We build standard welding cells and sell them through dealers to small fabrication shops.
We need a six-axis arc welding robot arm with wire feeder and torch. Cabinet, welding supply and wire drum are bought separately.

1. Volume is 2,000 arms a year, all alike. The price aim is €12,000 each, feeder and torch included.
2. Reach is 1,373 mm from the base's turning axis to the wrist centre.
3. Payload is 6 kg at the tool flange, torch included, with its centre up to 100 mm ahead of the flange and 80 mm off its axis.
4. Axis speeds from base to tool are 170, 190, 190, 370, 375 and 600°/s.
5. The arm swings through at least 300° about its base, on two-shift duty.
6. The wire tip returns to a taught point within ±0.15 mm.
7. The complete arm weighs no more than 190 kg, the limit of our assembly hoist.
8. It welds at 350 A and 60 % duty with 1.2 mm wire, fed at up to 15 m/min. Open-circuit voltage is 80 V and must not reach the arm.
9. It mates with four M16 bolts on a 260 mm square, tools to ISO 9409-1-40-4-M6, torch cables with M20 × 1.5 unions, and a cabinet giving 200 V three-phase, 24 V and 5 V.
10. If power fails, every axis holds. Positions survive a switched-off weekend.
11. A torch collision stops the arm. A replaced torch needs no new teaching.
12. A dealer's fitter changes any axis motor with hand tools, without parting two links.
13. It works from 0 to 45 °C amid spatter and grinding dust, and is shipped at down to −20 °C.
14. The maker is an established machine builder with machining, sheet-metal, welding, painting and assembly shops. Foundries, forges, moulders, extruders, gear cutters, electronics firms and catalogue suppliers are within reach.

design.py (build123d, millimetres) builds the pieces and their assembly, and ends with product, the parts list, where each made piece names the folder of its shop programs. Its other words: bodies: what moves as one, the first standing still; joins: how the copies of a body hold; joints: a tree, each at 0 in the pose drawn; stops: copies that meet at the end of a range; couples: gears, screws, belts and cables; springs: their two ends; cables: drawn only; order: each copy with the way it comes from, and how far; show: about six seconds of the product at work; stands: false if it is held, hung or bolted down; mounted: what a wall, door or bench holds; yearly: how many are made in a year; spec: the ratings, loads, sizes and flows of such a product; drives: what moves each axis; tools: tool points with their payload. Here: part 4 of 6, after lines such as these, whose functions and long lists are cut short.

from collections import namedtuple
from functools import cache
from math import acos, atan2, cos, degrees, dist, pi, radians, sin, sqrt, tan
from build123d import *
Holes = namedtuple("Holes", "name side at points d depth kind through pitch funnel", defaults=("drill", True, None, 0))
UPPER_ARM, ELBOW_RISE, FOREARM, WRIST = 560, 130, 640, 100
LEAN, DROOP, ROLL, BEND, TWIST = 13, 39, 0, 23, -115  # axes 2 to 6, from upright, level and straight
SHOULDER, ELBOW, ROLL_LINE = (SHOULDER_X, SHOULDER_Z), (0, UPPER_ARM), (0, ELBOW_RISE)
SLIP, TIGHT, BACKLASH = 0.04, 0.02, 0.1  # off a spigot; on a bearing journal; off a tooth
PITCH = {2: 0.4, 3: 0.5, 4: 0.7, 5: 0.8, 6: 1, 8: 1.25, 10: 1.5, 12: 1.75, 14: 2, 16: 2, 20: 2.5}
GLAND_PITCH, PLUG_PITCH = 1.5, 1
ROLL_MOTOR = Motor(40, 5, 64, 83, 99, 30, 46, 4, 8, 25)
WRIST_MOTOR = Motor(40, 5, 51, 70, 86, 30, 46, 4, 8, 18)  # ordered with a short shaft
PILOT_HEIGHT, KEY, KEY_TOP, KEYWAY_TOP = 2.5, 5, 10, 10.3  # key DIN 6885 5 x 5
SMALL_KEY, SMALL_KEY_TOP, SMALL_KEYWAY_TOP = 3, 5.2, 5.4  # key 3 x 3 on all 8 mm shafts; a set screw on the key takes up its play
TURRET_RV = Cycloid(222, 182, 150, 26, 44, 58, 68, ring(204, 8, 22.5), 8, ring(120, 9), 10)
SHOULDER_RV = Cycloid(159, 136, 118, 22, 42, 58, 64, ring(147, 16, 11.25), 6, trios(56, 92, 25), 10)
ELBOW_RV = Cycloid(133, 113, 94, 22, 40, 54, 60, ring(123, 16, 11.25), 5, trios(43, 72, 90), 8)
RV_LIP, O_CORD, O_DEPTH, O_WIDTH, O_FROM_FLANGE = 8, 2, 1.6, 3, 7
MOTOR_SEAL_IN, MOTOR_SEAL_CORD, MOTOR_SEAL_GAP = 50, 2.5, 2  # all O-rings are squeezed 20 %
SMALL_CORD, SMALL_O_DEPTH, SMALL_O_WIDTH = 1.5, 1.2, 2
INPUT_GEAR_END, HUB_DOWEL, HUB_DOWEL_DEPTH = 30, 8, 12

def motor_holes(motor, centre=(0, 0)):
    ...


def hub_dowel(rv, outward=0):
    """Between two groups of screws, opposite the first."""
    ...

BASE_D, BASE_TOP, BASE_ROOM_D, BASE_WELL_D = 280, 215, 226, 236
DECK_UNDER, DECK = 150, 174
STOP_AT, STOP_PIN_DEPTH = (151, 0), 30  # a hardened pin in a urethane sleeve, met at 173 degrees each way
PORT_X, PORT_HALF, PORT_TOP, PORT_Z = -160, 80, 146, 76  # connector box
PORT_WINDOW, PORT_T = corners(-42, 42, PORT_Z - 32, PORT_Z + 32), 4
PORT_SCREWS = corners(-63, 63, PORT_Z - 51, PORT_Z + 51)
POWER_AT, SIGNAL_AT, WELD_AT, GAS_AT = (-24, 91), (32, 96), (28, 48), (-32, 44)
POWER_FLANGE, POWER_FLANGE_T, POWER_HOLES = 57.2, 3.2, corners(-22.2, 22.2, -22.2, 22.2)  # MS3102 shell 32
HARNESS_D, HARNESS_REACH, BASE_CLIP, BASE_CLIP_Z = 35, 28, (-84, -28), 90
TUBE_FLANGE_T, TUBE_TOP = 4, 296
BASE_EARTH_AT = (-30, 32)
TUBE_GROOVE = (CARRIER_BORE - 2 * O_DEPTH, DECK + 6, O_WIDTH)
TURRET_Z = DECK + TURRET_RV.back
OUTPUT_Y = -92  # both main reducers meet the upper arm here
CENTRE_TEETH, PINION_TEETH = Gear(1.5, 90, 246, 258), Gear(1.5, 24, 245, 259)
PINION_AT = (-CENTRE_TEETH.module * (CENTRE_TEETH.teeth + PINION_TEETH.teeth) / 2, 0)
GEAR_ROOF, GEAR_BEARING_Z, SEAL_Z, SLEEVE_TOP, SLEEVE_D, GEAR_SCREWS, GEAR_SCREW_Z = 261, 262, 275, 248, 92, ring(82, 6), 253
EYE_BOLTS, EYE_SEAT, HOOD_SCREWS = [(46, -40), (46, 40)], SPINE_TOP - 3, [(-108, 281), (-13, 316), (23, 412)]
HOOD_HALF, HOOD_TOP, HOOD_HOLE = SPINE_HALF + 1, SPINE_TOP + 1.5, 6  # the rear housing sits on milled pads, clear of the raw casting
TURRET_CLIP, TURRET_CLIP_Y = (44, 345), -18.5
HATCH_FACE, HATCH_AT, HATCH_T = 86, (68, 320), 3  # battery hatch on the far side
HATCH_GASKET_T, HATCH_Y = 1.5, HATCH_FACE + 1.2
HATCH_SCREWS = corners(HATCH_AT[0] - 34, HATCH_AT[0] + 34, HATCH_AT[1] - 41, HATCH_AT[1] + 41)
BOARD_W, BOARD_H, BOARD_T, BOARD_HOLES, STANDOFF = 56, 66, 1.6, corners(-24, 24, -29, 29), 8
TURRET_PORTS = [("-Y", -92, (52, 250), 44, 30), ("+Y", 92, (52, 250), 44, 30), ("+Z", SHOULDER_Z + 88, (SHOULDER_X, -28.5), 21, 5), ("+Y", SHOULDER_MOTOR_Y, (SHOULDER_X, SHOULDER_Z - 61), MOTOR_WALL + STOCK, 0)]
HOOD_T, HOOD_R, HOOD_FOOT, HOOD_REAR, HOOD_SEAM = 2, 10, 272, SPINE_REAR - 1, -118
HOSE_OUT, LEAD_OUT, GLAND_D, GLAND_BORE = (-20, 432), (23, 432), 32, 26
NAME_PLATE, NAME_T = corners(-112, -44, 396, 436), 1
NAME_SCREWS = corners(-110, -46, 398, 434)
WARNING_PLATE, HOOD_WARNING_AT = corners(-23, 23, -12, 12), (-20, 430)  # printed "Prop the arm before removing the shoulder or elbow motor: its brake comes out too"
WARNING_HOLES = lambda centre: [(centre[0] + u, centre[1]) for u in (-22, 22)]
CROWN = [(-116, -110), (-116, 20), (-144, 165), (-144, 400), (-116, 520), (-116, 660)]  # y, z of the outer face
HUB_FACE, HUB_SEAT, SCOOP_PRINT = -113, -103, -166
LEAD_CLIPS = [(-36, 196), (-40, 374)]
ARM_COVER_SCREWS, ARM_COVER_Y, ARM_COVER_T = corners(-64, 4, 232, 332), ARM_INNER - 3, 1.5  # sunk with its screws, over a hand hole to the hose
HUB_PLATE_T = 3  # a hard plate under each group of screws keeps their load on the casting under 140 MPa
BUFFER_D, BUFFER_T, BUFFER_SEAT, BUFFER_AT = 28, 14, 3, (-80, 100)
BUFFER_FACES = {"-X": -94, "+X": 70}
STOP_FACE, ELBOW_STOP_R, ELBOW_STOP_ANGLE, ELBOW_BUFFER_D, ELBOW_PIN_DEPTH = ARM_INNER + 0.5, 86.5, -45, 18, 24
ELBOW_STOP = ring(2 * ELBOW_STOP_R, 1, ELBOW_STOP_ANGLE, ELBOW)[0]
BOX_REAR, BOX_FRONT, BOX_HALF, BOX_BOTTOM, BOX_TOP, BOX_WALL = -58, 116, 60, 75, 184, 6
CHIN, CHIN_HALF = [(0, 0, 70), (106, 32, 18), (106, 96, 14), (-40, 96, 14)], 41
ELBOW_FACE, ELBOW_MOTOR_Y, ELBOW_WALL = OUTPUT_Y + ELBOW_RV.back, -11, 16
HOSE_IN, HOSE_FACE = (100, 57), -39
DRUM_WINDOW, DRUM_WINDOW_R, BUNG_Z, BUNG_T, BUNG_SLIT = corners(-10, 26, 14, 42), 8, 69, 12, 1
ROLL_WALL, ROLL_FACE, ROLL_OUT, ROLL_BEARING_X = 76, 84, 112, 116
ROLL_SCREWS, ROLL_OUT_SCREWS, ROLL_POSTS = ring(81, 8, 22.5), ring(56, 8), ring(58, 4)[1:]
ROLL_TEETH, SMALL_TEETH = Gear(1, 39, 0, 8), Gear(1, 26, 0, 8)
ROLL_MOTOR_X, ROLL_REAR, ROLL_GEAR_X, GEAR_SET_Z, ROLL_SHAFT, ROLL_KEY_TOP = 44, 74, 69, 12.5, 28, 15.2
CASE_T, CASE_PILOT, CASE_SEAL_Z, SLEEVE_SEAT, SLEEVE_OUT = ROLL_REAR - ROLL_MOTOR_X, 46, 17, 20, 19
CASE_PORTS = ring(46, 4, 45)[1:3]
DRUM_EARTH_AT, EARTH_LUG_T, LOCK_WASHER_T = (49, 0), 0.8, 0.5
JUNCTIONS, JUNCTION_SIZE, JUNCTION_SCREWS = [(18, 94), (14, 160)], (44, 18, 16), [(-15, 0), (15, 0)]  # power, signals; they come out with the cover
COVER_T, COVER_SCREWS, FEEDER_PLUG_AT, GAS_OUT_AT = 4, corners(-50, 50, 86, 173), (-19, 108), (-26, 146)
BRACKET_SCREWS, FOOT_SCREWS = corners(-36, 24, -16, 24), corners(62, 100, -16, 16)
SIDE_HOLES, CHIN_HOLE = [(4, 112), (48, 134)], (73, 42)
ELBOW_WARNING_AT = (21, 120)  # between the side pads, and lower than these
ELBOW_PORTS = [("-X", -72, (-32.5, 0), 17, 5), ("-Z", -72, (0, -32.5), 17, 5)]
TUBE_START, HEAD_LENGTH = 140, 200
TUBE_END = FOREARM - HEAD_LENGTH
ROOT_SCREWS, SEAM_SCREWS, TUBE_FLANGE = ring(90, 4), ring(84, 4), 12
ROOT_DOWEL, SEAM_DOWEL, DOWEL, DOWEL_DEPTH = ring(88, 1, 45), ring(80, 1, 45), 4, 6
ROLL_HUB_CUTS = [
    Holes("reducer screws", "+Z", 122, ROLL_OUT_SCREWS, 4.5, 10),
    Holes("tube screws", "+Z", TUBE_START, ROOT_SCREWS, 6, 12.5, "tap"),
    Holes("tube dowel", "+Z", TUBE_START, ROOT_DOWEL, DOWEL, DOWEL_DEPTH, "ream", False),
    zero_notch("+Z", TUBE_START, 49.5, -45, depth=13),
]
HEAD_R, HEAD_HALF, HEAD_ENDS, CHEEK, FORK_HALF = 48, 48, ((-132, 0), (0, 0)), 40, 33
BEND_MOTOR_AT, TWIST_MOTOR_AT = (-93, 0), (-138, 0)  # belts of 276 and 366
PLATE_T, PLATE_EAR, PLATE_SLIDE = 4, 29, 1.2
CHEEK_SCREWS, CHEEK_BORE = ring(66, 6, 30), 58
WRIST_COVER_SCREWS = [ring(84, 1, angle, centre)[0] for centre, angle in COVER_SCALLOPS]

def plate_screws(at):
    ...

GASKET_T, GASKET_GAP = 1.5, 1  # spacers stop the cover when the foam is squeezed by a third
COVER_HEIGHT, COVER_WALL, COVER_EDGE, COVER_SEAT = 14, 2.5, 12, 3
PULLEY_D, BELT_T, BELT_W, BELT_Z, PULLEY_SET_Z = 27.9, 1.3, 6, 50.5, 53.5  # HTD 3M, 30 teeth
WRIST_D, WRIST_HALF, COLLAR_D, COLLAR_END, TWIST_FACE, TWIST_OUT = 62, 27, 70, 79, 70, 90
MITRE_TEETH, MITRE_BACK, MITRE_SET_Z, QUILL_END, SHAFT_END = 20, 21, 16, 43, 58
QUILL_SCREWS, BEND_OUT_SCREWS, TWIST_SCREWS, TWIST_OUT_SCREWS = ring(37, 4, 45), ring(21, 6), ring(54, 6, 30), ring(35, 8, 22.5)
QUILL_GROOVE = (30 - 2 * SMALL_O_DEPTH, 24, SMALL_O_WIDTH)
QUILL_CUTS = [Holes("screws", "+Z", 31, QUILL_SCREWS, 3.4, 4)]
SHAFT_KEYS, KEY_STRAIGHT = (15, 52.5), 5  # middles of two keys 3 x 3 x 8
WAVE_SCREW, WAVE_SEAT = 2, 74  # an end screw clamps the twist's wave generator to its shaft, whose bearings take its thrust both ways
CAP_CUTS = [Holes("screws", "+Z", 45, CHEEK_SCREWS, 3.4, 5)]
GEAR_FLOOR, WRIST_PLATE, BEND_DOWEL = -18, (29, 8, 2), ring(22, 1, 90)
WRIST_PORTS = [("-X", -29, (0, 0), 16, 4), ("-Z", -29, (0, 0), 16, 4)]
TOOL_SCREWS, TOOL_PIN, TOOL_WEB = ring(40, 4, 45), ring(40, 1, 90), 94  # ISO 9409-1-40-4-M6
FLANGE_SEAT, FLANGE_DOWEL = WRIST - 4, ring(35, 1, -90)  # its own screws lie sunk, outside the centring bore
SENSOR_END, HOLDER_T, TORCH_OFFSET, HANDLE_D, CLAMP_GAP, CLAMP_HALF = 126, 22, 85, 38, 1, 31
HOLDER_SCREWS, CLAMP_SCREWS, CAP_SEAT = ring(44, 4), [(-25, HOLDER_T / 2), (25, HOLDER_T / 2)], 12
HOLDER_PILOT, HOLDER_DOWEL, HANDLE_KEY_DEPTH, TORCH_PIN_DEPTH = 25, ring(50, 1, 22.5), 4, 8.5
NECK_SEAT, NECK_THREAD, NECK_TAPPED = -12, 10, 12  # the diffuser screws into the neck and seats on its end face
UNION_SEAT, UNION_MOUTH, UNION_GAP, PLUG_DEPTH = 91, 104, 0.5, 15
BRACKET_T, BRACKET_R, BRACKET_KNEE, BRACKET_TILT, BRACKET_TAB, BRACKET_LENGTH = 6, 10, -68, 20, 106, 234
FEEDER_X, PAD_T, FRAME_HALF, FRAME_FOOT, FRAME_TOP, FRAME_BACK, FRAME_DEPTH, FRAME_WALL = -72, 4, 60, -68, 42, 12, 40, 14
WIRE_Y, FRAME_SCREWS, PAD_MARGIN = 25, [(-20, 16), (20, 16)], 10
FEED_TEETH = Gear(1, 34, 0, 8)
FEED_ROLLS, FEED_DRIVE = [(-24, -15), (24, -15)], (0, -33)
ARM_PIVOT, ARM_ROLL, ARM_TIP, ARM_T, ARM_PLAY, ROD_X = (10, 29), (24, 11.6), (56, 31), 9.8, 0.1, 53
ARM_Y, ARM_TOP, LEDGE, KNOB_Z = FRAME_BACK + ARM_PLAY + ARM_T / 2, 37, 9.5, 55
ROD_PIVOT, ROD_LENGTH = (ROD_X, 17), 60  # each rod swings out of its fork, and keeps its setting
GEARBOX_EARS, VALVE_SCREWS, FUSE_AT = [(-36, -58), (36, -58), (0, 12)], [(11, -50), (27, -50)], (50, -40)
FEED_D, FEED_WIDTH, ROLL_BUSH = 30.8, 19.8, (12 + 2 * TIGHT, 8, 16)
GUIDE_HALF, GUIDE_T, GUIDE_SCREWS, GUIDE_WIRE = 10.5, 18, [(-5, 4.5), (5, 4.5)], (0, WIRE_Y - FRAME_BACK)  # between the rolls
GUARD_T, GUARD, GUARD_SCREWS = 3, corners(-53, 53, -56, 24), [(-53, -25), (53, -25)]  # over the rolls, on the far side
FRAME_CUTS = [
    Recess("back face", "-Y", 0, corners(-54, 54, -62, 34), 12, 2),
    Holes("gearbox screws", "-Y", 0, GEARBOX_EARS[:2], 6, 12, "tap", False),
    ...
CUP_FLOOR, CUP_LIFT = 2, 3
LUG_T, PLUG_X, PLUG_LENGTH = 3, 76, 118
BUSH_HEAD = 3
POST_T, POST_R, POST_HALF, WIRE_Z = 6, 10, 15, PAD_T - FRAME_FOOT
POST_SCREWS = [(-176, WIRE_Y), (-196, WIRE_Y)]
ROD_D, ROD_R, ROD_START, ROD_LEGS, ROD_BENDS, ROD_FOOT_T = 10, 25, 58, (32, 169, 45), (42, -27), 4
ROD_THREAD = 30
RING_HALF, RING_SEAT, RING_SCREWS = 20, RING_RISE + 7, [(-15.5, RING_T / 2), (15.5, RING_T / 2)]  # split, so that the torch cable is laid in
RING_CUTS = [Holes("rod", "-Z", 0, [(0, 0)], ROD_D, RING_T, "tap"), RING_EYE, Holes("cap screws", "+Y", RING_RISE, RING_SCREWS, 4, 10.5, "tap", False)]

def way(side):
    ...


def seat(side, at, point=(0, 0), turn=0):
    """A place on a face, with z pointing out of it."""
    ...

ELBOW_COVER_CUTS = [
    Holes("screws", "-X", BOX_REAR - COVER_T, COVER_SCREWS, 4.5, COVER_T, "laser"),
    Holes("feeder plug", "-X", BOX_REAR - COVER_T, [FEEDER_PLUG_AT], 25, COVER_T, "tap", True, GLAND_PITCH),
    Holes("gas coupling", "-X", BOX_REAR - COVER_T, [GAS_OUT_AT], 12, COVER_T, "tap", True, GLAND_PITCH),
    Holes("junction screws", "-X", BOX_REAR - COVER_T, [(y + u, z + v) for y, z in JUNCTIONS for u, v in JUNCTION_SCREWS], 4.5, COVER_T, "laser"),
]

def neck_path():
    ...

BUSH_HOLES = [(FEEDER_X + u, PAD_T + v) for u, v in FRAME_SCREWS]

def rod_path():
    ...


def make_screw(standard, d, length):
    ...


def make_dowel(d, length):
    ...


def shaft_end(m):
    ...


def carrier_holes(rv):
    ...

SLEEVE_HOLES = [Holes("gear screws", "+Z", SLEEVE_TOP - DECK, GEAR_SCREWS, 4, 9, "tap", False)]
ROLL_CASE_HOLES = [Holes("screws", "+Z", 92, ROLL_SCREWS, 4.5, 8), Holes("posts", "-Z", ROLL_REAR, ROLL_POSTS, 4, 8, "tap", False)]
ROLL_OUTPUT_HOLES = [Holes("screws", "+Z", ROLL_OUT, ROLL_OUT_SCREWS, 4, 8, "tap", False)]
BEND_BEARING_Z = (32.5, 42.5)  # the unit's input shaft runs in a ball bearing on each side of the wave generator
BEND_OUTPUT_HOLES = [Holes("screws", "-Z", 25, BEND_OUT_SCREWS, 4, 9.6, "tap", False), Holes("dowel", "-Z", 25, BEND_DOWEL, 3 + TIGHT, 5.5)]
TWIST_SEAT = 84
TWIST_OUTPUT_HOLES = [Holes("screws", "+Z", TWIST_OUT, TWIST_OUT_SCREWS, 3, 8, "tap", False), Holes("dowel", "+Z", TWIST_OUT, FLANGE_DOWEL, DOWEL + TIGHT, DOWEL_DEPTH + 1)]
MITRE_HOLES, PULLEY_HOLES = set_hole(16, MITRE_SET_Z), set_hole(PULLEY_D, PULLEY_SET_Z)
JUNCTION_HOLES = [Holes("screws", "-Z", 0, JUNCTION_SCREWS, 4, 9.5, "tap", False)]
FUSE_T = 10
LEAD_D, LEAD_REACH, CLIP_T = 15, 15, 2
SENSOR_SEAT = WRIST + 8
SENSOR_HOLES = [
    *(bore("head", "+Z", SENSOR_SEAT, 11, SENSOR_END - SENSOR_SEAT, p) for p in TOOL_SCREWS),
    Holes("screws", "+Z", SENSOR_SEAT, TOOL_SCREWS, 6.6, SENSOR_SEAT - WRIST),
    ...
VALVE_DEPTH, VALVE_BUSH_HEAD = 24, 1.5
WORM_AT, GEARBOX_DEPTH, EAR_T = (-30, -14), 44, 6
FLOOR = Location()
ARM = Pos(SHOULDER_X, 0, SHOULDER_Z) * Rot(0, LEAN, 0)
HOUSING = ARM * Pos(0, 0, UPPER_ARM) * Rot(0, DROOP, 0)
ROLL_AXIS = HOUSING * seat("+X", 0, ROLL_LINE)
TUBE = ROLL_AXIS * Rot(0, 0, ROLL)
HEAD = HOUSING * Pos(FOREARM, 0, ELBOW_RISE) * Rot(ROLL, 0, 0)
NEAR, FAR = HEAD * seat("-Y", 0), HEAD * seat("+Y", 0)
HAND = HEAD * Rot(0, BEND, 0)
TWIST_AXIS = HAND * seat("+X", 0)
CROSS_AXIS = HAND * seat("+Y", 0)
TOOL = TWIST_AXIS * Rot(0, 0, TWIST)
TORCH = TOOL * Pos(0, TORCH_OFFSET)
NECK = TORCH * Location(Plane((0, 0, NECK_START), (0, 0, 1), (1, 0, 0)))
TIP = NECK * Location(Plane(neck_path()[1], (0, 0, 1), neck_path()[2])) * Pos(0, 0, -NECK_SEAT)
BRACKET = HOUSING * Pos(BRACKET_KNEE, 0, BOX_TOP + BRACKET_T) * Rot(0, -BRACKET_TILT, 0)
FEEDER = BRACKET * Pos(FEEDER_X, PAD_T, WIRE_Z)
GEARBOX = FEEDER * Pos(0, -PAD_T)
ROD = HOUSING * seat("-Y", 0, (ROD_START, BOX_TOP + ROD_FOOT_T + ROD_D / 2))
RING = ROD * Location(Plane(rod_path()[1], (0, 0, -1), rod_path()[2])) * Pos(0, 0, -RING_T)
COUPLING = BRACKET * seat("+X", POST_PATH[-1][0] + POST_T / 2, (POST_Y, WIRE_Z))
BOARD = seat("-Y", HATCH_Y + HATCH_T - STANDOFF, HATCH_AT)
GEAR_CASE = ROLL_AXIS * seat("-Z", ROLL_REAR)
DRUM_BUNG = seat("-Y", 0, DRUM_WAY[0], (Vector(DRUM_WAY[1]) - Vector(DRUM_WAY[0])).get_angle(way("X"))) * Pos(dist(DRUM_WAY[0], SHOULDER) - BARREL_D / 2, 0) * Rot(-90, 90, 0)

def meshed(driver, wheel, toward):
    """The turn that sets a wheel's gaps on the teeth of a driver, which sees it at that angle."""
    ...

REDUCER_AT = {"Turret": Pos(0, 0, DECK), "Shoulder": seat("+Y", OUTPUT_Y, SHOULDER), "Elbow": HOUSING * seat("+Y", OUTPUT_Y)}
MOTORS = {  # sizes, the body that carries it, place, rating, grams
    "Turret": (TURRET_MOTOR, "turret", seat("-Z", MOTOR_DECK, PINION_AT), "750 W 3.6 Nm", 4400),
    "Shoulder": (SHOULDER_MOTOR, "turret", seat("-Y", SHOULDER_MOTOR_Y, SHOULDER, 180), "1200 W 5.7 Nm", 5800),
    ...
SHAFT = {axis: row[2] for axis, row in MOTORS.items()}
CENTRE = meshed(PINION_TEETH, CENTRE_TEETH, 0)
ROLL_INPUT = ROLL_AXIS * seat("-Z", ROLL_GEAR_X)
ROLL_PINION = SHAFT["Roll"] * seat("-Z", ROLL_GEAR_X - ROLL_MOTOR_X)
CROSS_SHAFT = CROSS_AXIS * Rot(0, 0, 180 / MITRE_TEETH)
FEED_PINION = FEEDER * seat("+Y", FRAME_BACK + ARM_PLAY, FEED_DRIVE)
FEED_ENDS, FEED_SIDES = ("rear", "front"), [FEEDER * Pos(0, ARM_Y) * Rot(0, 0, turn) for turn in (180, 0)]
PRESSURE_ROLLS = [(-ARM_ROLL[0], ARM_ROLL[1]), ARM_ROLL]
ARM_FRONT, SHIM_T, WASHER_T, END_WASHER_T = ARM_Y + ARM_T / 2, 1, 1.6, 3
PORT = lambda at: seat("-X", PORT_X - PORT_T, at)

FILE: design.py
REAR = lambda at: HOUSING * seat("-X", BOX_REAR - COVER_T, at)

PALE, DARK, BLACK, STEEL, BRIGHT = "#cbc8c2 paint", "#23292b paint", "black plastic", "steel", "aluminium"
PIECES, PLACES, SCREWS, DOWELS = {}, {}, {}, {}


def thread(d, start, end, male=True, pitch=None):
    return {"male": male, "d": d, "pitch": pitch or PITCH[d], "from": [0, 0, start], "to": [0, 0, end]}


def end_thread(path, d, length, male=True, pitch=None):
    _, end, heading = path
    return {**thread(d, 0, 0, male, pitch), "from": list(end), "to": list(end - heading * length)}


def tapped(cuts):
    mouths = [(c, seat(c.side, c.at, p).position) for c in cuts if isinstance(c, Holes) and c.kind == "tap" for p in c.points]
    return [{**thread(c.d, 0, 0, False, c.pitch), "from": list(p), "to": list(p - way(c.side) * c.depth)} for c, p in mouths]


def put(name, body, *places):
    PLACES.setdefault(name, []).extend((body, place) for place in places)


def made(name, material, finish, body, *places, **more):
    PIECES[name] = {"folder": name.lower().replace(" ", "_"), "material": material, "finish": finish, **more}
    put(name, body, *places)


def bought(name, what, finish, grams, body, *places, material="steel", **more):
    PIECES[name] = {"bought": what, "finish": finish, "material": material, "grams": grams, **more}
    put(name, body, *places)


def standard(name, what, body, *places):
    PIECES[name] = {"bought": what, "finish": "black rubber" if "ORING" in what else "zinc steel"}
    put(name, body, *places)


def screws(name, d, length, body, frame, side, at, points, kind="ISO4762"):
    """Cap screws are of class 12.9. All but the earth screws are set with thread locker, and so are the tension rods."""
    SCREWS[name] = (kind, d, length)
    standard(name, f"{kind} M{d}x{length}", body, *(frame * seat(side, at, p) for p in points))


def set_screw(body, frame, z):
    screws("Set screw", 3, 4, body, frame, "+X", SMALL_KEY_TOP + 4, [(0, z)], "ISO4026")


def dowel(name, d, length, body, *places):
    DOWELS[name] = (d, length)
    bought(name, f"hardened dowel pin ISO 8734 {d} m6 x {length}", STEEL, round(0.0062 * d * d * length, 1), body, *places)


def stop_pin(name, d, length, body, place):
    DOWELS[name] = (d, length)
    bought(name, f"hardened oversize dowel pin {d + 2 * TIGHT:g} x {length}", STEEL, round(0.0062 * d * d * length, 1), body, place)


def bearing(name, what, grams, fixed, turning, *places):
    bought(f"{name} outer ring", what, STEEL, 0.7 * grams, fixed, *places)
    bought(f"{name} inner ring", what, STEEL, 0.3 * grams, turning, *places)


IRON, CAST, SHEET, BAR, GEAR_STEEL = "cast iron", "aluminium A356", "mild steel S235", "aluminium 6061-T6", "case-hardening steel 16MnCr5"
C45, S355, HARD_PLATE, BRASS, POM, LAMINATE = "steel C45", "structural steel S355", "wear steel 450 HB", "brass C360", "acetal (POM)", "phenolic laminate"
URETHANE = "#d8d2c0 plastic"

for axis, (motor, carrier, place, rating, grams) in MOTORS.items():
    seal = "" if motor is WRIST_MOTOR else "shaft oil seal, "  # all but the two belt drives stand in grease; the seal lies inside the flange
    what = f"AC servo motor 200 V {rating}, to {5000 if motor.square == 40 else 4000} rpm, with {seal}24 V brake and absolute encoder ({axis.lower()})"
    bought(f"{axis} motor", what, "black paint", 0.55 * grams, carrier, place)
    bought(f"{axis} rotor", what, STEEL, 0.22 * grams, f"{axis.lower()} rotor", place, threads=tapped(shaft_end(motor)))
    bought(f"{axis} brake", what, "blackened steel", 0.18 * grams, carrier, place)
    bought(f"{axis} encoder", what, BRIGHT if axis == "Elbow" else BLACK, 0.05 * grams, carrier, place)
    if motor.square > 40:
        standard("Motor seal ring", f"ORING {MOTOR_SEAL_IN}x{MOTOR_SEAL_CORD}", carrier, place * Pos(0, 0, PILOT_HEIGHT + MOTOR_SEAL_GAP / 2))

RV_1, RV_2, RV_3 = "hollow cycloidal reducer RV-50C 32.54:1", "cycloidal reducer RV-42N 126:1", "cycloidal reducer RV-25N 126:1"
WAVE_4, WAVE_5, WAVE_6 = "hollow strain wave reducer size 20 50:1", "flat strain wave reducer size 17 80:1", "strain wave reducer size 17 50:1"
for axis, rv, what, grams, case_body, carrier_body, carrier_at in (
    ("Turret", TURRET_RV, RV_1, 14200, "turret", "base", REDUCER_AT["Turret"]),
    ("Shoulder", SHOULDER_RV, RV_2, 6300, "turret", "upper arm", ARM * seat("+Y", OUTPUT_Y)),
    ("Elbow", ELBOW_RV, RV_3, 3800, "elbow housing", "upper arm", ARM * seat("+Y", OUTPUT_Y, ELBOW)),
):
    bought(f"{axis} reducer case", what, STEEL, 0.45 * grams, case_body, REDUCER_AT[axis])
    bought(f"{axis} reducer carrier", what, STEEL, 0.55 * grams, carrier_body, carrier_at, threads=tapped(carrier_holes(rv)))
    standard(f"{axis} seal ring", f"ORING {rv.spigot - 2 * O_DEPTH:g}x{O_CORD}", case_body, REDUCER_AT[axis] * Pos(0, 0, rv.back + O_FROM_FLANGE))
    screws(f"{axis} case screw", rv.case_screw, 30, case_body, REDUCER_AT[axis], "-Z", rv.front, rv.case_holes)

# Base
made("Base", IRON, DARK, "base", FLOOR)
made("Guide tube", C45, STEEL, "base", FLOOR)
made("Bell mouth", POM, "#d8d8d8 plastic", "base", seat("-Z", DECK - TUBE_FLANGE_T), seat("+Z", TUBE_TOP))
made("Connector plate", SHEET, DARK, "base", FLOOR)
GLAND_THREAD = [thread(25, 0, -8, pitch=GLAND_PITCH)]
bought("Power socket", "keyed flange socket MS3102A32-8P, 250 V, 6 x 23 A and 24 x 13 A", BRIGHT, 110, "base", PORT(POWER_AT), material="aluminium")
bought("Harness clip", "rubber-lined P-clip, 35 mm cable clamp", "zinc steel", 14, "base", seat("-Z", BASE_CLIP_Z, BASE_CLIP, 90))
standard("Tube seal ring", f"ORING {TUBE_GROOVE[0]:g}x{O_CORD}", "base", Pos(0, 0, TUBE_GROOVE[1]))
screws("Harness clip screw", 6, 12, "base", FLOOR, "-Z", BASE_CLIP_Z - CLIP_T, [BASE_CLIP])
screws("Power socket screw", 4, 8, "base", PORT(POWER_AT), "+Z", POWER_FLANGE_T, POWER_HOLES)
bought("Signal socket", "keyed round socket M25, 24 poles 250 V 3 A", BRIGHT, 80, "base", PORT(SIGNAL_AT), threads=GLAND_THREAD)
bought("Welding socket", "insulated welding socket 350 A", BLACK, 90, "base", PORT(WELD_AT), threads=GLAND_THREAD)
bought("Gas coupling", "bulkhead gas coupling for 8 mm hose", "brass", 30, "base", PORT(GAS_AT), material="brass", threads=[thread(12, 0, -8, pitch=GLAND_PITCH)])
stop_pin("Turret stop pin", 16, 50, "base", seat("+Z", BASE_TOP - STOP_PIN_DEPTH, STOP_AT))
bought("Turret buffer", "urethane buffer sleeve 15.5 x 28 x 19, 90 Shore A", URETHANE, 10, "base", seat("+Z", BASE_TOP, STOP_AT), material="TPU")
screws("Turret carrier screw", 10, 40, "base", FLOOR, "-Z", DECK_UNDER, TURRET_RV.out_holes)
screws("Connector plate screw", 5, 12, "base", FLOOR, "-X", PORT_X - PORT_T, PORT_SCREWS)
for body, place in (("base", seat("-Z", DECK_UNDER, BASE_EARTH_AT, 45)), ("elbow housing", HOUSING * seat("+Y", ELBOW_MOTOR_Y, DRUM_EARTH_AT))):  # on bare milled faces of the castings
    bought("Earth lock washer", "serrated lock washer DIN 6798 A 4.3", "zinc steel", 0.14, body, place)
    bought("Earth lug", "earth ring lug M4 for 2.5 mm2", "copper", 1.5, body, place * Pos(0, 0, LOCK_WASHER_T), material="copper")
    screws("Earth screw", 4, 8, body, place, "+Z", LOCK_WASHER_T + EARTH_LUG_T, [(0, 0)], "ISO7380")

# Turret
made("Turret", IRON, DARK, "turret", FLOOR)
made("Centre gear", GEAR_STEEL, STEEL, "centre gear", CENTRE)
made("Turret pinion", GEAR_STEEL, STEEL, "turret rotor", Pos(*PINION_AT))
made("Rear housing", SHEET, DARK, "turret", FLOOR)
made("Housing side", SHEET, DARK, "turret", FLOOR)
made("Housing lid", SHEET, DARK, "turret", FLOOR)
made("Name plate", "aluminium 5052-H32", BRIGHT, "turret", FLOOR)
made("Warning plate", "aluminium 5052-H32", "#f5c400 paint", "turret", seat("+Y", HOOD_HALF + HOOD_T, HOOD_WARNING_AT))
made("Battery hatch", SHEET, DARK, "turret", FLOOR)
made("Hatch gasket", "rubber NBR", "black rubber", "turret", seat("-Y", HATCH_Y))
made("Drum bung", "foam", "black rubber", "turret", DRUM_BUNG)
made("Encoder board", "FR4", "green plastic", "turret", BOARD)
bought("Turret reducer input", RV_1, STEEL, 400, "centre gear", Pos(0, 0, DECK) * CENTRE, threads=tapped(SLEEVE_HOLES))
bought("Shoulder reducer input", RV_2, STEEL, 150, "shoulder rotor", REDUCER_AT["Shoulder"] * Rot(0, 0, 180))
bearing("Centre bearing", "ball bearing 6813, 65 x 85 x 10", 130, "turret", "centre gear", Pos(0, 0, GEAR_BEARING_Z))
bought("Tube seal", "radial lip seal 55 x 70 x 8", "black rubber", 20, "turret", Pos(0, 0, SEAL_Z), material="rubber NBR")
bought("Pinion washer", "hardened shaft end washer 6.4 x 22 x 3", STEEL, 8, "turret rotor", seat("-Z", PINION_TEETH.start, PINION_AT))
bought("Eye bolt", "eye bolt DIN 580 M8", "zinc steel", 60, "turret", *(seat("+Z", EYE_SEAT, p) for p in EYE_BOLTS), threads=[thread(8, 0, -13)])
bought("Grease plug", "sealed screw plug DIN 908 M10x1", "zinc steel", 8, "turret", *(seat(*port[:3]) for port in TURRET_PORTS), threads=[thread(10, 0, -8, pitch=PLUG_PITCH)])
bought("Hose elbow", "conduit elbow M32", BLACK, 45, "turret", *(seat("-X", HOOD_REAR - HOOD_T, p, 180) for p in (HOSE_OUT, LEAD_OUT)), material="PA6", threads=[thread(GLAND_D, 0, -9, pitch=GLAND_PITCH)])
bought("Elbow lock nut", "lock nut M32x1.5", "zinc steel", 13, "turret", *(seat("+X", HOOD_REAR, p) for p in (HOSE_OUT, LEAD_OUT)), threads=[thread(GLAND_D, 0, 5, False, GLAND_PITCH)])
standard("Board standoff", f"STANDOFF M3x{STANDOFF}", "turret", *(BOARD * Pos(u, v, -STANDOFF) for u, v in BOARD_HOLES))
screws("Board screw", 3, 6, "turret", BOARD, "+Z", BOARD_T, BOARD_HOLES, "ISO7380")
screws("Centre gear screw", 4, 12, "centre gear", CENTRE, "+Z", GEAR_SCREW_Z, GEAR_SCREWS)
screws("Pinion screw", 6, 16, "turret rotor", FLOOR, "-Z", PINION_TEETH.start - END_WASHER_T, [PINION_AT])
for axis in ("Shoulder", "Elbow"):
    screws("Input gear screw", 6, 25, f"{axis.lower()} rotor", REDUCER_AT[axis], "-Z", INPUT_GEAR_END, [(0, 0)])
screws("Hatch screw", 5, 12, "turret", FLOOR, "+Y", HATCH_Y + HATCH_T, HATCH_SCREWS, "ISO7380")

screws("Housing screw", 5, 10, "turret", FLOOR, "-Y", -HOOD_HALF - HOOD_T, HOOD_SCREWS, "ISO7380")
screws("Housing screw", 5, 10, "turret", FLOOR, "+Y", HOOD_HALF + HOOD_T, HOOD_SCREWS, "ISO7380")
screws("Name plate screw", 3, 8, "turret", FLOOR, "-Y", -HOOD_HALF - HOOD_T - NAME_T, NAME_SCREWS, "ISO7380")
standard("Name plate nut", "ISO10511 M3", "turret", *(seat("+Y", -HOOD_HALF, p) for p in NAME_SCREWS))
# The warning plate on the housing takes the same screws and nuts
screws("Name plate screw", 3, 8, "turret", FLOOR, "+Y", HOOD_HALF + HOOD_T + NAME_T, WARNING_HOLES(HOOD_WARNING_AT), "ISO7380")
put("Name plate nut", "turret", *(seat("-Y", HOOD_HALF, p) for p in WARNING_HOLES(HOOD_WARNING_AT)))
put("Harness clip", "turret", seat("+Y", TURRET_CLIP_Y, TURRET_CLIP))
screws("Harness clip screw", 6, 12, "turret", FLOOR, "+Y", TURRET_CLIP_Y + CLIP_T, [TURRET_CLIP])
for axis, length in (("Turret", 25), ("Shoulder", 20), ("Elbow", 16), ("Roll", 12), ("Bend", 10), ("Twist", 10)):
    motor, carrier, place = MOTORS[axis][:3]
    screws(f"{axis} motor screw", motor.screw, length, carrier, place, "-Z", -motor.flange, motor_holes(motor))

# Upper arm
made("Upper arm", CAST, PALE, "upper arm", ARM)
made("Arm cover", "aluminium 5052-H32", PALE, "upper arm", ARM)
screws("Arm cover screw", 3, 6, "upper arm", ARM, "+Y", ARM_COVER_Y + ARM_COVER_T, ARM_COVER_SCREWS, "ISO7380")
for side, x in BUFFER_FACES.items():
    bought("Shoulder buffer", "urethane stop buffer 28 x 14 on a steel washer, 90 Shore A", URETHANE, 18, "upper arm", ARM * seat(side, x, BUFFER_AT))
    screws("Shoulder buffer screw", 6, 16, "upper arm", ARM * seat(side, x, BUFFER_AT), "+Z", BUFFER_SEAT, [(0, 0)])
stop_pin("Elbow stop pin", 12, 40, "upper arm", ARM * seat("+Y", STOP_FACE - ELBOW_PIN_DEPTH, ELBOW_STOP))
bought("Elbow buffer", "urethane buffer sleeve 11.6 x 18 x 16, 90 Shore A", URETHANE, 3, "upper arm", ARM * seat("+Y", STOP_FACE, ELBOW_STOP), material="TPU")
bought("Lead clip", "rubber-lined P-clip, 15 mm cable clamp", "zinc steel", 6, "upper arm", *(ARM * seat("-Y", CROWN[2][0], p) for p in LEAD_CLIPS))
screws("Clip screw", 5, 10, "upper arm", ARM, "-Y", CROWN[2][0] - CLIP_T, LEAD_CLIPS, "ISO7380")
for axis, rv, hub in (("Shoulder", SHOULDER_RV, ARM), ("Elbow", ELBOW_RV, ARM * Pos(0, 0, UPPER_ARM))):
    made(f"{axis} hub plate", HARD_PLATE, STEEL, "upper arm", *(hub * Rot(0, 120 * k, 0) for k in range(3)))
    dowel("Hub dowel", HUB_DOWEL, 20, "upper arm", hub * seat("-Y", OUTPUT_Y + HUB_DOWEL_DEPTH, hub_dowel(rv)))
    screws(f"{axis} hub screw", rv.out_screw, 30, "upper arm", hub, "-Y", HUB_SEAT - HUB_PLATE_T, rv.out_holes)

# Elbow housing
made("Elbow housing", CAST, PALE, "elbow housing", HOUSING)
made("Elbow cover", SHEET, PALE, "elbow housing", HOUSING)
put("Warning plate", "elbow housing", HOUSING * seat("+Y", BOX_HALF, ELBOW_WARNING_AT))
screws("Warning plate screw", 3, 6, "elbow housing", HOUSING, "+Y", BOX_HALF + NAME_T, WARNING_HOLES(ELBOW_WARNING_AT), "ISO7380")
made("Roll gear case", BAR, BRIGHT, "elbow housing", GEAR_CASE)
standard("Gear case seal ring", f"ORING {CASE_PILOT}x{SMALL_CORD}", "elbow housing", GEAR_CASE * Pos(0, 0, SMALL_O_DEPTH / 2))
standard("Roll motor seal ring", f"ORING {ROLL_MOTOR.pilot}x{SMALL_CORD}", "elbow housing", SHAFT["Roll"] * Pos(0, 0, SMALL_O_DEPTH / 2))
bought("Roll shaft seal", "radial lip seal 25 x 32 x 4", "black rubber", 2, "elbow housing", GEAR_CASE * Pos(0, 0, CASE_SEAL_Z), material="rubber FKM")
made("Cable sleeve", POM, "#d8d8d8 plastic", "elbow housing", ROLL_AXIS)
made("Cable bung", "foam", "black rubber", "elbow housing", HOUSING * Pos(0, 0, BUNG_Z))
bought("Harness junction", "junction block with keyed plugs, 250 V 13 A", BLACK, 25, "elbow housing", *(HOUSING * seat("+X", BOX_REAR, p) for p in JUNCTIONS), material="PA6", threads=tapped(JUNCTION_HOLES))
made("Roll wheel", C45, STEEL, "roll input", ROLL_INPUT)
made("Small pinion", C45, STEEL, "roll rotor", ROLL_PINION)
bought("Elbow reducer input", RV_3, STEEL, 120, "elbow rotor", REDUCER_AT["Elbow"] * Rot(0, 0, -90))
bought("Roll reducer case", WAVE_4, STEEL, 640, "elbow housing", ROLL_AXIS, threads=tapped(ROLL_CASE_HOLES))
bought("Roll flexspline", WAVE_4, STEEL, 440, "forearm", TUBE, threads=tapped(ROLL_OUTPUT_HOLES))
bought("Roll wave generator", WAVE_4, STEEL, 220, "roll input", ROLL_AXIS)
bearing("Nose bearing", "sealed ball bearing 6815-2RS, 75 x 95 x 10", 150, "elbow housing", "forearm", ROLL_AXIS * Pos(0, 0, ROLL_BEARING_X))
bought("Hose gland", "straight conduit gland M32", BLACK, 20, "elbow housing", HOUSING * seat("-Y", HOSE_FACE, HOSE_IN), material="PA6", threads=[thread(GLAND_D, 0, -8, pitch=GLAND_PITCH)])
bought("Feeder plug", "keyed round connector M25, 12 poles 250 V 10 A, mated", BLACK, 110, "elbow housing", REAR(FEEDER_PLUG_AT), threads=GLAND_THREAD)
put("Gas coupling", "elbow housing", REAR(GAS_OUT_AT))
put("Grease plug", "elbow housing", *(HOUSING * seat(*port[:3]) for port in ELBOW_PORTS), *(GEAR_CASE * seat("+Z", CASE_T, p) for p in CASE_PORTS))
screws("Roll case screw", 4, 16, "elbow housing", ROLL_AXIS, "+Z", ROLL_CASE_HOLES[0].at, ROLL_SCREWS)
screws("Gear case screw", 4, 35, "elbow housing", GEAR_CASE, "+Z", CASE_T, ROLL_POSTS)
screws("Junction screw", 4, 12, "elbow housing", HOUSING, "-X", BOX_REAR - COVER_T, ELBOW_COVER_CUTS[-1].points, "ISO7380")
screws("Blanking screw", 6, 6, "elbow housing", HOUSING, "-Y", 1 - BOX_HALF, SIDE_HOLES, "ISO4026")
screws("Blanking screw", 6, 6, "elbow housing", HOUSING, "-Y", 1 - CHIN_HALF, [CHIN_HOLE], "ISO4026")
screws("Elbow cover screw", 4, 12, "elbow housing", HOUSING, "-X", BOX_REAR - COVER_T, COVER_SCREWS, "ISO7380")
set_screw("roll rotor", ROLL_PINION, GEAR_SET_Z)

# Forearm
PULLEYS = {"bend rotor": SHAFT["Bend"] * Pos(0, 0, -CHEEK), "twist rotor": SHAFT["Twist"] * Pos(0, 0, -CHEEK), "bend input": NEAR, "cross shaft": CROSS_SHAFT}
made("Roll hub", C45, PALE, "forearm", TUBE)
made("Forearm tube", CAST, PALE, "forearm", TUBE)
made("Forearm head", CAST, PALE, "forearm", HEAD)
made("Wrist cover", "aluminium A380", PALE, "forearm", *(side * Pos(0, 0, HEAD_HALF + GASKET_GAP) for side in (NEAR, FAR)))
made("Cover gasket", "foam", "grey rubber", "forearm", *(side * Pos(0, 0, HEAD_HALF) for side in (NEAR, FAR)))
made("Wrist motor plate", SHEET, "zinc steel", "forearm", NEAR * Pos(*BEND_MOTOR_AT, CHEEK), FAR * Pos(*TWIST_MOTOR_AT, CHEEK))
made("Bearing cap", BAR, BRIGHT, "forearm", FAR)
for body, place in PULLEYS.items():
    name, form = ("Pulley", "flanged") if "rotor" in body else ("Plain pulley", "unflanged")
    bought(name, f"{form} timing pulley HTD 30-3M-6, bore 8 with keyway", BRIGHT, 14, body, place, material="aluminium", threads=tapped(PULLEY_HOLES))
    set_screw(body, place, PULLEY_SET_Z)
bought("Bend belt", "timing belt 276-3M-6", "black rubber", 5, "forearm", NEAR, material="rubber CR")
bought("Twist belt", "timing belt 366-3M-6", "black rubber", 6, "forearm", FAR, material="rubber CR")
bought("Bend reducer case", WAVE_5, STEEL, 250, "forearm", NEAR)
bought("Bend flexspline", WAVE_5, STEEL, 170, "wrist", HAND * seat("-Y", 0), threads=tapped(BEND_OUTPUT_HOLES))
bought("Bend wave generator", WAVE_5, STEEL, 50, "bend input", NEAR)
bearing("Bend pilot bearing", WAVE_5, 2.5, "wrist", "bend input", NEAR * Pos(0, 0, BEND_BEARING_Z[0]))
bearing("Bend input bearing", WAVE_5, 4, "forearm", "bend input", NEAR * Pos(0, 0, BEND_BEARING_Z[1]))
bearing("Cheek bearing", "sealed ball bearing 6805-2RS, 25 x 37 x 7", 22, "forearm", "wrist", FAR * Pos(0, 0, 35))
dowel("Forearm dowel", DOWEL, 2 * DOWEL_DEPTH, "forearm", TUBE * seat("+Z", TUBE_START - DOWEL_DEPTH, *ROOT_DOWEL), TUBE * seat("-Z", TUBE_END + DOWEL_DEPTH, *SEAM_DOWEL))
screws("Roll hub screw", 4, 16, "forearm", TUBE, "+Z", ROLL_HUB_CUTS[0].at, ROLL_OUT_SCREWS)
screws("Root screw", 6, 20, "forearm", TUBE, "+Z", TUBE_START + TUBE_FLANGE, ROOT_SCREWS)
screws("Seam screw", 5, 20, "forearm", TUBE, "-Z", TUBE_END - TUBE_FLANGE, SEAM_SCREWS)
for axis, side, motor_at in (("Bend", NEAR, BEND_MOTOR_AT), ("Twist", FAR, TWIST_MOTOR_AT)):
    screws(f"{axis} cheek screw", 3, 12, "forearm", side, "+Z", CAP_CUTS[0].at, CHEEK_SCREWS)
    screws(f"{axis} plate screw", 4, 10, "forearm", side, "+Z", CHEEK + PLATE_T, plate_screws(motor_at))
    screws(f"{axis} cover screw", 4, 10, "forearm", side, "+Z", HEAD_HALF + GASKET_GAP + COVER_SEAT, WRIST_COVER_SCREWS)
    bought("Cover spacer", "spacer ring 4.2 x 6.3 x 1", STEEL, 0.13, "forearm", *(side * Pos(u, v, HEAD_HALF) for u, v in WRIST_COVER_SCREWS))

# Wrist
made("Wrist body", CAST, PALE, "wrist", HAND)
made("Wrist hub plate", HARD_PLATE, STEEL, "wrist", CROSS_AXIS * Pos(0, 0, GEAR_FLOOR))
dowel("Bend dowel", 3, 12, "wrist", HAND * seat("-Y", GEAR_FLOOR, *BEND_DOWEL))
standard("Quill seal ring", f"ORING {QUILL_GROOVE[0]:g}x{SMALL_CORD}", "wrist", CROSS_AXIS * Pos(0, 0, QUILL_GROOVE[1]))
put("Grease plug", "wrist", *(HAND * seat(*port[:3]) for port in WRIST_PORTS))
made("Mitre quill", C45, STEEL, "wrist", CROSS_AXIS, TWIST_AXIS * seat("-Z", MITRE_BACK + QUILL_END))
for body, place in (("cross shaft", CROSS_SHAFT), ("twist input", TWIST_AXIS)):
    made("Mitre shaft", C45, STEEL, body, place)
    bought("Mitre gear", "hardened mitre gear, module 1, 20 teeth, bore 8 with keyway", STEEL, 16, body, place, threads=tapped(MITRE_HOLES))
    bearing("Mitre bearing", "sealed ball bearing 688-2RS, 8 x 16 x 5", 4, "wrist", body, place * Pos(0, 0, MITRE_BACK), place * Pos(0, 0, QUILL_END - 5))
    bought("Shaft key", "parallel key DIN 6885 A 3 x 3 x 8", STEEL, 0.5, body, *(place * Pos(0, 0, z) for z in SHAFT_KEYS))
    set_screw(body, place, MITRE_SET_Z)
bought("Twist reducer case", WAVE_6, STEEL, 280, "wrist", TWIST_AXIS)
bought("Twist flexspline", WAVE_6, STEEL, 180, "tool", TOOL, threads=tapped(TWIST_OUTPUT_HOLES))
bought("Twist wave generator", WAVE_6, STEEL, 60, "twist input", TWIST_AXIS)
screws("Bend output screw", 4, 16, "wrist", HAND, "+Y", GEAR_FLOOR + WRIST_PLATE[2], BEND_OUT_SCREWS)
screws("Cross quill screw", 3, 10, "wrist", CROSS_AXIS, "+Z", QUILL_CUTS[0].at, QUILL_SCREWS)
screws("Twist quill screw", 3, 10, "wrist", TWIST_AXIS, "+Z", MITRE_BACK + QUILL_END - WRIST_HALF, QUILL_SCREWS)
screws("Twist case screw", 3, 20, "wrist", TWIST_AXIS, "+Z", TWIST_SEAT, TWIST_SCREWS)
screws("Wave generator screw", WAVE_SCREW, 20, "twist input", TWIST_AXIS, "+Z", WAVE_SEAT, [(0, 0)])

# Flange and torch
CLAMP = TORCH * Pos(0, 0, SENSOR_END)
made("Tool flange", C45, STEEL, "tool", TOOL)
made("Torch holder", BAR, BRIGHT, "tool", TOOL * Pos(0, 0, SENSOR_END))
made("Torch clamp", BAR, BRIGHT, "tool", CLAMP)
made("Torch handle", LAMINATE, BLACK, "tool", TORCH)
made("Torch stem", BRASS, "brass", "tool", TORCH, threads=[thread(20, UNION_SEAT, 103.5, pitch=GLAND_PITCH)])
made("Torch neck", "copper", "copper", "tool", NECK, threads=[end_thread(neck_path(), NECK_THREAD, NECK_TAPPED, False, 1)])
bought("Neck sleeve", "insulating heat-shrink sleeve 26/15", "black rubber", 6, "tool", NECK, material="silicone")
made("Gas diffuser", BRASS, "brass", "tool", TIP, threads=[thread(6, 27, 19, False), thread(20, 12, -0.5, pitch=1), thread(NECK_THREAD, -22, NECK_SEAT - 1.5, pitch=1)])
made("Nozzle insulator", LAMINATE, "#3a2a20 plastic", "tool", TIP, threads=[thread(20, 12, 1, False, 1), thread(26, 12, 4, pitch=1)])
made("Gas nozzle", "copper", "copper", "tool", TIP, threads=[thread(26, 5.5, 14.5, False, 1)])
made("Contact tip", "copper", "copper", "tool", TIP, threads=[thread(6, 22, 28)])
bought("Collision switch", "torch collision switch 60 mm, 24 V, normally closed", STEEL, 350, "tool", TOOL, threads=tapped(SENSOR_HOLES))
standard("Tool pin", "ISO2338 6x12", "tool", TOOL * Pos(*TOOL_PIN[0], WRIST - 6))
dowel("Flange dowel", DOWEL, 2 * DOWEL_DEPTH, "tool", TOOL * seat("+Z", TWIST_OUT - DOWEL_DEPTH, *FLANGE_DOWEL))
dowel("Holder dowel", DOWEL, 2 * DOWEL_DEPTH, "tool", TOOL * seat("-Z", SENSOR_END + DOWEL_DEPTH, *HOLDER_DOWEL))
dowel("Torch pin", DOWEL, 2 * DOWEL_DEPTH, "tool", CLAMP * seat("+Y", -HANDLE_D / 2 - TORCH_PIN_DEPTH, (0, HOLDER_T / 2)))
screws("Flange screw", 3, 12, "tool", TOOL, "+Z", FLANGE_SEAT, TWIST_OUT_SCREWS)
screws("Tool screw", 6, 16, "tool", TOOL, "+Z", SENSOR_SEAT, TOOL_SCREWS)
screws("Holder screw", 5, 25, "tool", TOOL, "+Z", SENSOR_END + HOLDER_T - 6, HOLDER_SCREWS)
screws("Clamp screw", 5, 20, "tool", CLAMP, "+Y", CAP_SEAT, CLAMP_SCREWS)

# Wire feeder and cable support
RIDER = "elbow housing"
made("Feeder bracket", S355, PALE, RIDER, BRACKET)
made("Conduit post", S355, PALE, RIDER, BRACKET)
made("Feeder pad", POM, BLACK, RIDER, BRACKET * Pos(FEEDER_X, PAD_T))
BUSHES = [BRACKET * seat("-Z", -BRACKET_T, p) for p in BUSH_HOLES] + [GEARBOX * seat("-Y", -EAR_T, p) for p in GEARBOX_EARS]
VALVE = FEEDER * seat("+X", FRAME_HALF + PAD_T)
made("Insulating bush", POM, BLACK, RIDER, *BUSHES)
made("Gearbox pad", POM, BLACK, RIDER, FEEDER)
made("Pilot ring", POM, BLACK, RIDER, FEEDER * seat("+Y", 0, FEED_DRIVE))
made("Valve pad", POM, BLACK, RIDER, FEEDER * seat("+X", FRAME_HALF))
made("Feeder frame", CAST, "#8d8b8a paint", RIDER, FEEDER, threads=tapped(FRAME_CUTS))
made("Feeder guard", "PC V0", BLACK, RIDER, FEEDER)
made("Centre guide", BRASS, "brass", RIDER, FEEDER * seat("+Y", FRAME_BACK))
for end, side, s in zip(FEED_ENDS, FEED_SIDES, (-1, 1)):
    made("Pressure arm", BAR, BRIGHT, f"{end} pressure arm", side * seat("-Y", 0))
    made("Spring cup", BRASS, "brass", f"{end} spring cup", side * Pos(ROD_X, 0, ARM_TOP))
    made("Tension spring", "spring steel", STEEL, f"{end} tension rod", side * Pos(ROD_X, 0, ARM_TOP + CUP_FLOOR))
    made("Tension knob", POM, BLACK, f"{end} tension rod", side * Pos(ROD_X, 0, KNOB_Z), threads=[thread(6, 0, 14, False)])
    bought("Tension rod", f"eye bolt DIN 444 B M6x{ROD_LENGTH}", "zinc steel", 20, f"{end} tension rod", side * Pos(ROD_X, 0, ROD_PIVOT[1]), threads=[thread(6, ROD_LENGTH, 30)])
    bought("Rod pivot", "shoulder screw ISO 7379 6 x 10", STEEL, 6, RIDER, FEEDER * seat("+Y", FRAME_BACK, (s * ROD_X, ROD_PIVOT[1])), threads=[thread(5, 0, -9.5)])
made("Torch socket", BRASS, "brass", RIDER, FEEDER * seat("+X", 0, (WIRE_Y, 0)), threads=[thread(12, 48, FRAME_HALF), thread(20, PLUG_X + PLUG_DEPTH, 79, pitch=GLAND_PITCH)])
made("Inlet guide", BRASS, "brass", RIDER, FEEDER * seat("-X", 0, (WIRE_Y, 0)), threads=[thread(12, 48, 57)])
made("Support rod", "alloy steel 42CrMo4", "black paint", RIDER, ROD, threads=[end_thread(rod_path(), ROD_D, ROD_THREAD)])
made("Rod foot", SHEET, "black paint", RIDER, HOUSING * Pos(0, 0, BOX_TOP))
made("Cable ring", POM, "#d8d8d8 plastic", RIDER, RING, threads=tapped(RING_CUTS))
made("Ring cap", POM, "#d8d8d8 plastic", RIDER, RING)
made("Feed pinion", "PA6-GF30", BLACK, "feed", FEED_PINION)  # it insulates the motor shaft from the live rolls
set_screw("feed", FEED_PINION, GEAR_SET_Z)
for end, roll, pressure in zip(FEED_ENDS, FEED_ROLLS, PRESSURE_ROLLS):
    toward = degrees(atan2(FEED_DRIVE[1] - roll[1], roll[0]))
    made("Feed roll", C45, STEEL, f"{end} feed roll", FEEDER * seat("+Y", FRAME_BACK + ARM_PLAY, roll) * meshed(SMALL_TEETH, FEED_TEETH, toward))
    bought("Roll bush", "sintered bronze bush 8 x 12 x 16", "brass", 7, f"{end} feed roll", FEEDER * seat("-Y", FRAME_BACK + ARM_PLAY + FEED_WIDTH, roll), material="sintered bronze")
    bearing("Pressure roll", "BEARING 608", 12, f"{end} pressure roll", f"{end} pressure arm", FEEDER * seat("+Y", ARM_FRONT + SHIM_T, pressure))
    bought("Roll shim", "shim ring 8 x 12 x 1", STEEL, 0.5, f"{end} pressure arm", FEEDER * seat("+Y", ARM_FRONT, pressure))
    screws("Pressure roll screw", 8, 16, f"{end} pressure arm", FEEDER, "+Y", ARM_FRONT + SHIM_T + 7, [pressure])
FEED_MOTOR = "worm gear motor 24 V 65 W 16:1 with encoder"
bought("Feeder gearbox", FEED_MOTOR, "#8d8b8a paint", 450, RIDER, GEARBOX, material="aluminium")
bought("Feeder motor", FEED_MOTOR, "black paint", 950, RIDER, GEARBOX)
bought("Feeder encoder", FEED_MOTOR, BLACK, 50, RIDER, GEARBOX)
bought("Feeder shaft", FEED_MOTOR, STEEL, 150, "feed", GEARBOX * seat("+Y", 0, FEED_DRIVE))
bought("Roll axle", "shoulder screw ISO 7379 8 x 20", STEEL, 16, RIDER, *(FEEDER * seat("+Y", FRAME_BACK, p) for p in FEED_ROLLS), threads=[thread(6, 0, -11)])
bought("Arm pivot", "shoulder screw ISO 7379 8 x 10", STEEL, 12, RIDER, *(FEEDER * seat("+Y", FRAME_BACK, (s * ARM_PIVOT[0], ARM_PIVOT[1])) for s in (-1, 1)), threads=[thread(6, 0, -11)])
bought("Gas valve", "gas solenoid valve 24 V 5 W", "#55585a paint", 120, RIDER, VALVE, material="brass")
bought("Valve bush", "nylon shoulder bush for M4, 6 x 12", "#d8d8d8 plastic", 0.3, RIDER, *(VALVE * Pos(u, v, VALVE_DEPTH) for u, v in VALVE_SCREWS), material="PA6")
bought("Sense fuse", "stud-mounted fuse holder with 5 x 20 fuse 0.5 A 250 V", BLACK, 8, RIDER, FEEDER * seat("-Y", 0, FUSE_AT), material="PA6")
bought("Cable lug", "cable lug 60 mm2 M12", "#30343c plastic", 25, RIDER, FEEDER * seat("+X", FRAME_HALF, (WIRE_Y, 0), 20), material="copper")
bought("Torch plug", "torch cable plug 350 A", "#c4162e plastic", 220, RIDER, FEEDER * seat("+X", PLUG_X, (WIRE_Y, 0)), material="brass", threads=[thread(20, 5, PLUG_DEPTH, False, GLAND_PITCH)])  # with union nut, gas nipple and liner seal
bought("Torch sleeve", "torch cable union 350 A", "black rubber", 70, "tool", TORCH, material="brass", threads=[thread(20, UNION_MOUTH, UNION_SEAT, False, GLAND_PITCH)])
bought("Conduit coupling", "insulated wire conduit coupling M12", BLACK, 70, RIDER, COUPLING, material="brass", threads=[thread(12, 0, -POST_T - 12)])
standard("Coupling nut", "ISO4035 M12", RIDER, COUPLING * seat("-Z", -POST_T))
standard("Ring nut", "ISO4035 M10", RIDER, RING * seat("-Z", 0))
screws("Bracket screw", 6, 16, RIDER, HOUSING, "+Z", BOX_TOP + BRACKET_T, BRACKET_SCREWS)
screws("Rod foot screw", 6, 12, RIDER, HOUSING, "+Z", BOX_TOP + ROD_FOOT_T, FOOT_SCREWS)
screws("Post screw", 6, 12, RIDER, BRACKET, "+Z", POST_T, POST_SCREWS)
standard("Frame washer", "ISO7089 M6", RIDER, *(bush * Pos(0, 0, BUSH_HEAD) for bush in BUSHES))
screws("Frame screw", 6, 25, RIDER, BRACKET, "-Z", -BRACKET_T - BUSH_HEAD - WASHER_T, BUSH_HOLES)
screws("Gearbox screw", 6, 25, RIDER, GEARBOX, "-Y", -EAR_T - BUSH_HEAD - WASHER_T, GEARBOX_EARS)
screws("Guard screw", 4, 10, RIDER, FEEDER, "+Y", FRAME_DEPTH + GUARD_T, GUARD_SCREWS, "ISO7380")
screws("Valve screw", 4, 35, RIDER, VALVE, "+Z", VALVE_DEPTH + VALVE_BUSH_HEAD, VALVE_SCREWS)
screws("Guide screw", 3, 25, RIDER, FEEDER, "+Y", FRAME_BACK + GUIDE_T, GUIDE_SCREWS)
screws("Fuse screw", 4, 16, RIDER, FEEDER, "-Y", -FUSE_T, [FUSE_AT])
screws("Ring cap screw", 4, 16, RIDER, RING, "+Y", RING_SEAT, RING_SCREWS)

def placed(name, piece=None):
    piece = piece or (make_dowel(*DOWELS[name]) if name in DOWELS else make_screw(*SCREWS[name]))
    return [place * piece for _, place in PLACES[name]]


# ---------------------------------------------------------------- joints, joins, cables and order


def at(frame, *point):
    return [round(c, 4) for c in (frame * Pos(*point)).position] if point else [round(c, 4) for c in frame.position]


def along(frame, direction=(0, 0, 1)):
    return [round(c, 6) for c in ((frame * Pos(*direction)).position - frame.position).normalized()]


def copies(*names):
    return [copy for name in names for copy in ([f"{name}-{k + 1}" for k in range(len(PLACES[name]))] if name in PLACES else [name])]


def hinge(name, on, moves, frame, direction=(0, 0, 1), limits=None, pose=0):
    joint = {"name": name, "type": "hinge", "on": on, "moves": moves, "at": at(frame), "axis": along(frame, direction)}
    return {**joint, "range": [limit - pose for limit in limits]} if limits else joint


def couple(follows, drive, follower, driver, **how):
    return {"follows": follows, "drive": drive, "between": copies(follower, driver), **how}


X, Y, Z, BACK, NEARER, DOWN = (1, 0, 0), (0, 1, 0), (0, 0, 1), (-1, 0, 0), (0, -1, 0), (0, 0, -1)
BODIES = {"base": []}
for name, places in PLACES.items():
    for copy, (body, _) in zip(copies(name), places):
        BODIES.setdefault(body, []).append(copy)

JOINTS = [
    hinge("turret", "base", "turret", Pos(0, 0, TURRET_Z), Z, (-170, 170)),
    hinge("shoulder", "turret", "upper arm", ARM, Y, (-90, 155), LEAN),
    hinge("elbow", "upper arm", "elbow housing", HOUSING, Y, (-180, 85), DROOP),
    hinge("roll", "elbow housing", "forearm", ROLL_AXIS * Pos(0, 0, ROLL_OUT), Z, (-180, 180), ROLL),
    hinge("bend", "forearm", "wrist", HEAD, Y, (-130, 130), BEND),
    hinge("twist", "wrist", "tool", TWIST_AXIS * Pos(0, 0, WRIST), Z, (-360, 360), TWIST),
    *(hinge(f"{axis.lower()} rotor", row[1], f"{axis.lower()} rotor", row[2]) for axis, row in MOTORS.items()),
    hinge("centre gear", "turret", "centre gear", Pos(0, 0, GEAR_BEARING_Z)),
    hinge("roll input", "elbow housing", "roll input", ROLL_AXIS * Pos(0, 0, ROLL_FACE)),
    hinge("bend input", "forearm", "bend input", NEAR * Pos(0, 0, CHEEK)),
    hinge("cross shaft", "wrist", "cross shaft", CROSS_AXIS * Pos(0, 0, WRIST_HALF)),
    hinge("twist input", "wrist", "twist input", TWIST_AXIS * Pos(0, 0, WRIST_HALF)),
    hinge("feed", RIDER, "feed", FEED_PINION),
    *(hinge(body, RIDER, body, place) for body, place in PLACES["Feed roll"]),
]
# To load wire, each rod is tipped out of its fork, its cup riding over the arm's tip; the arm then falls open past upright
ARM_OPEN = 90 + degrees(acos((ARM_TOP - ARM_PIVOT[1]) / ARM_PIVOT[0]))
ROD_OPEN = {"rear": (115, ["Tension rod-1", "Inlet guide-1"]), "front": (78, ["Spring cup-2", "Torch plug-1"])}
STOPS, SPRINGS = [], []
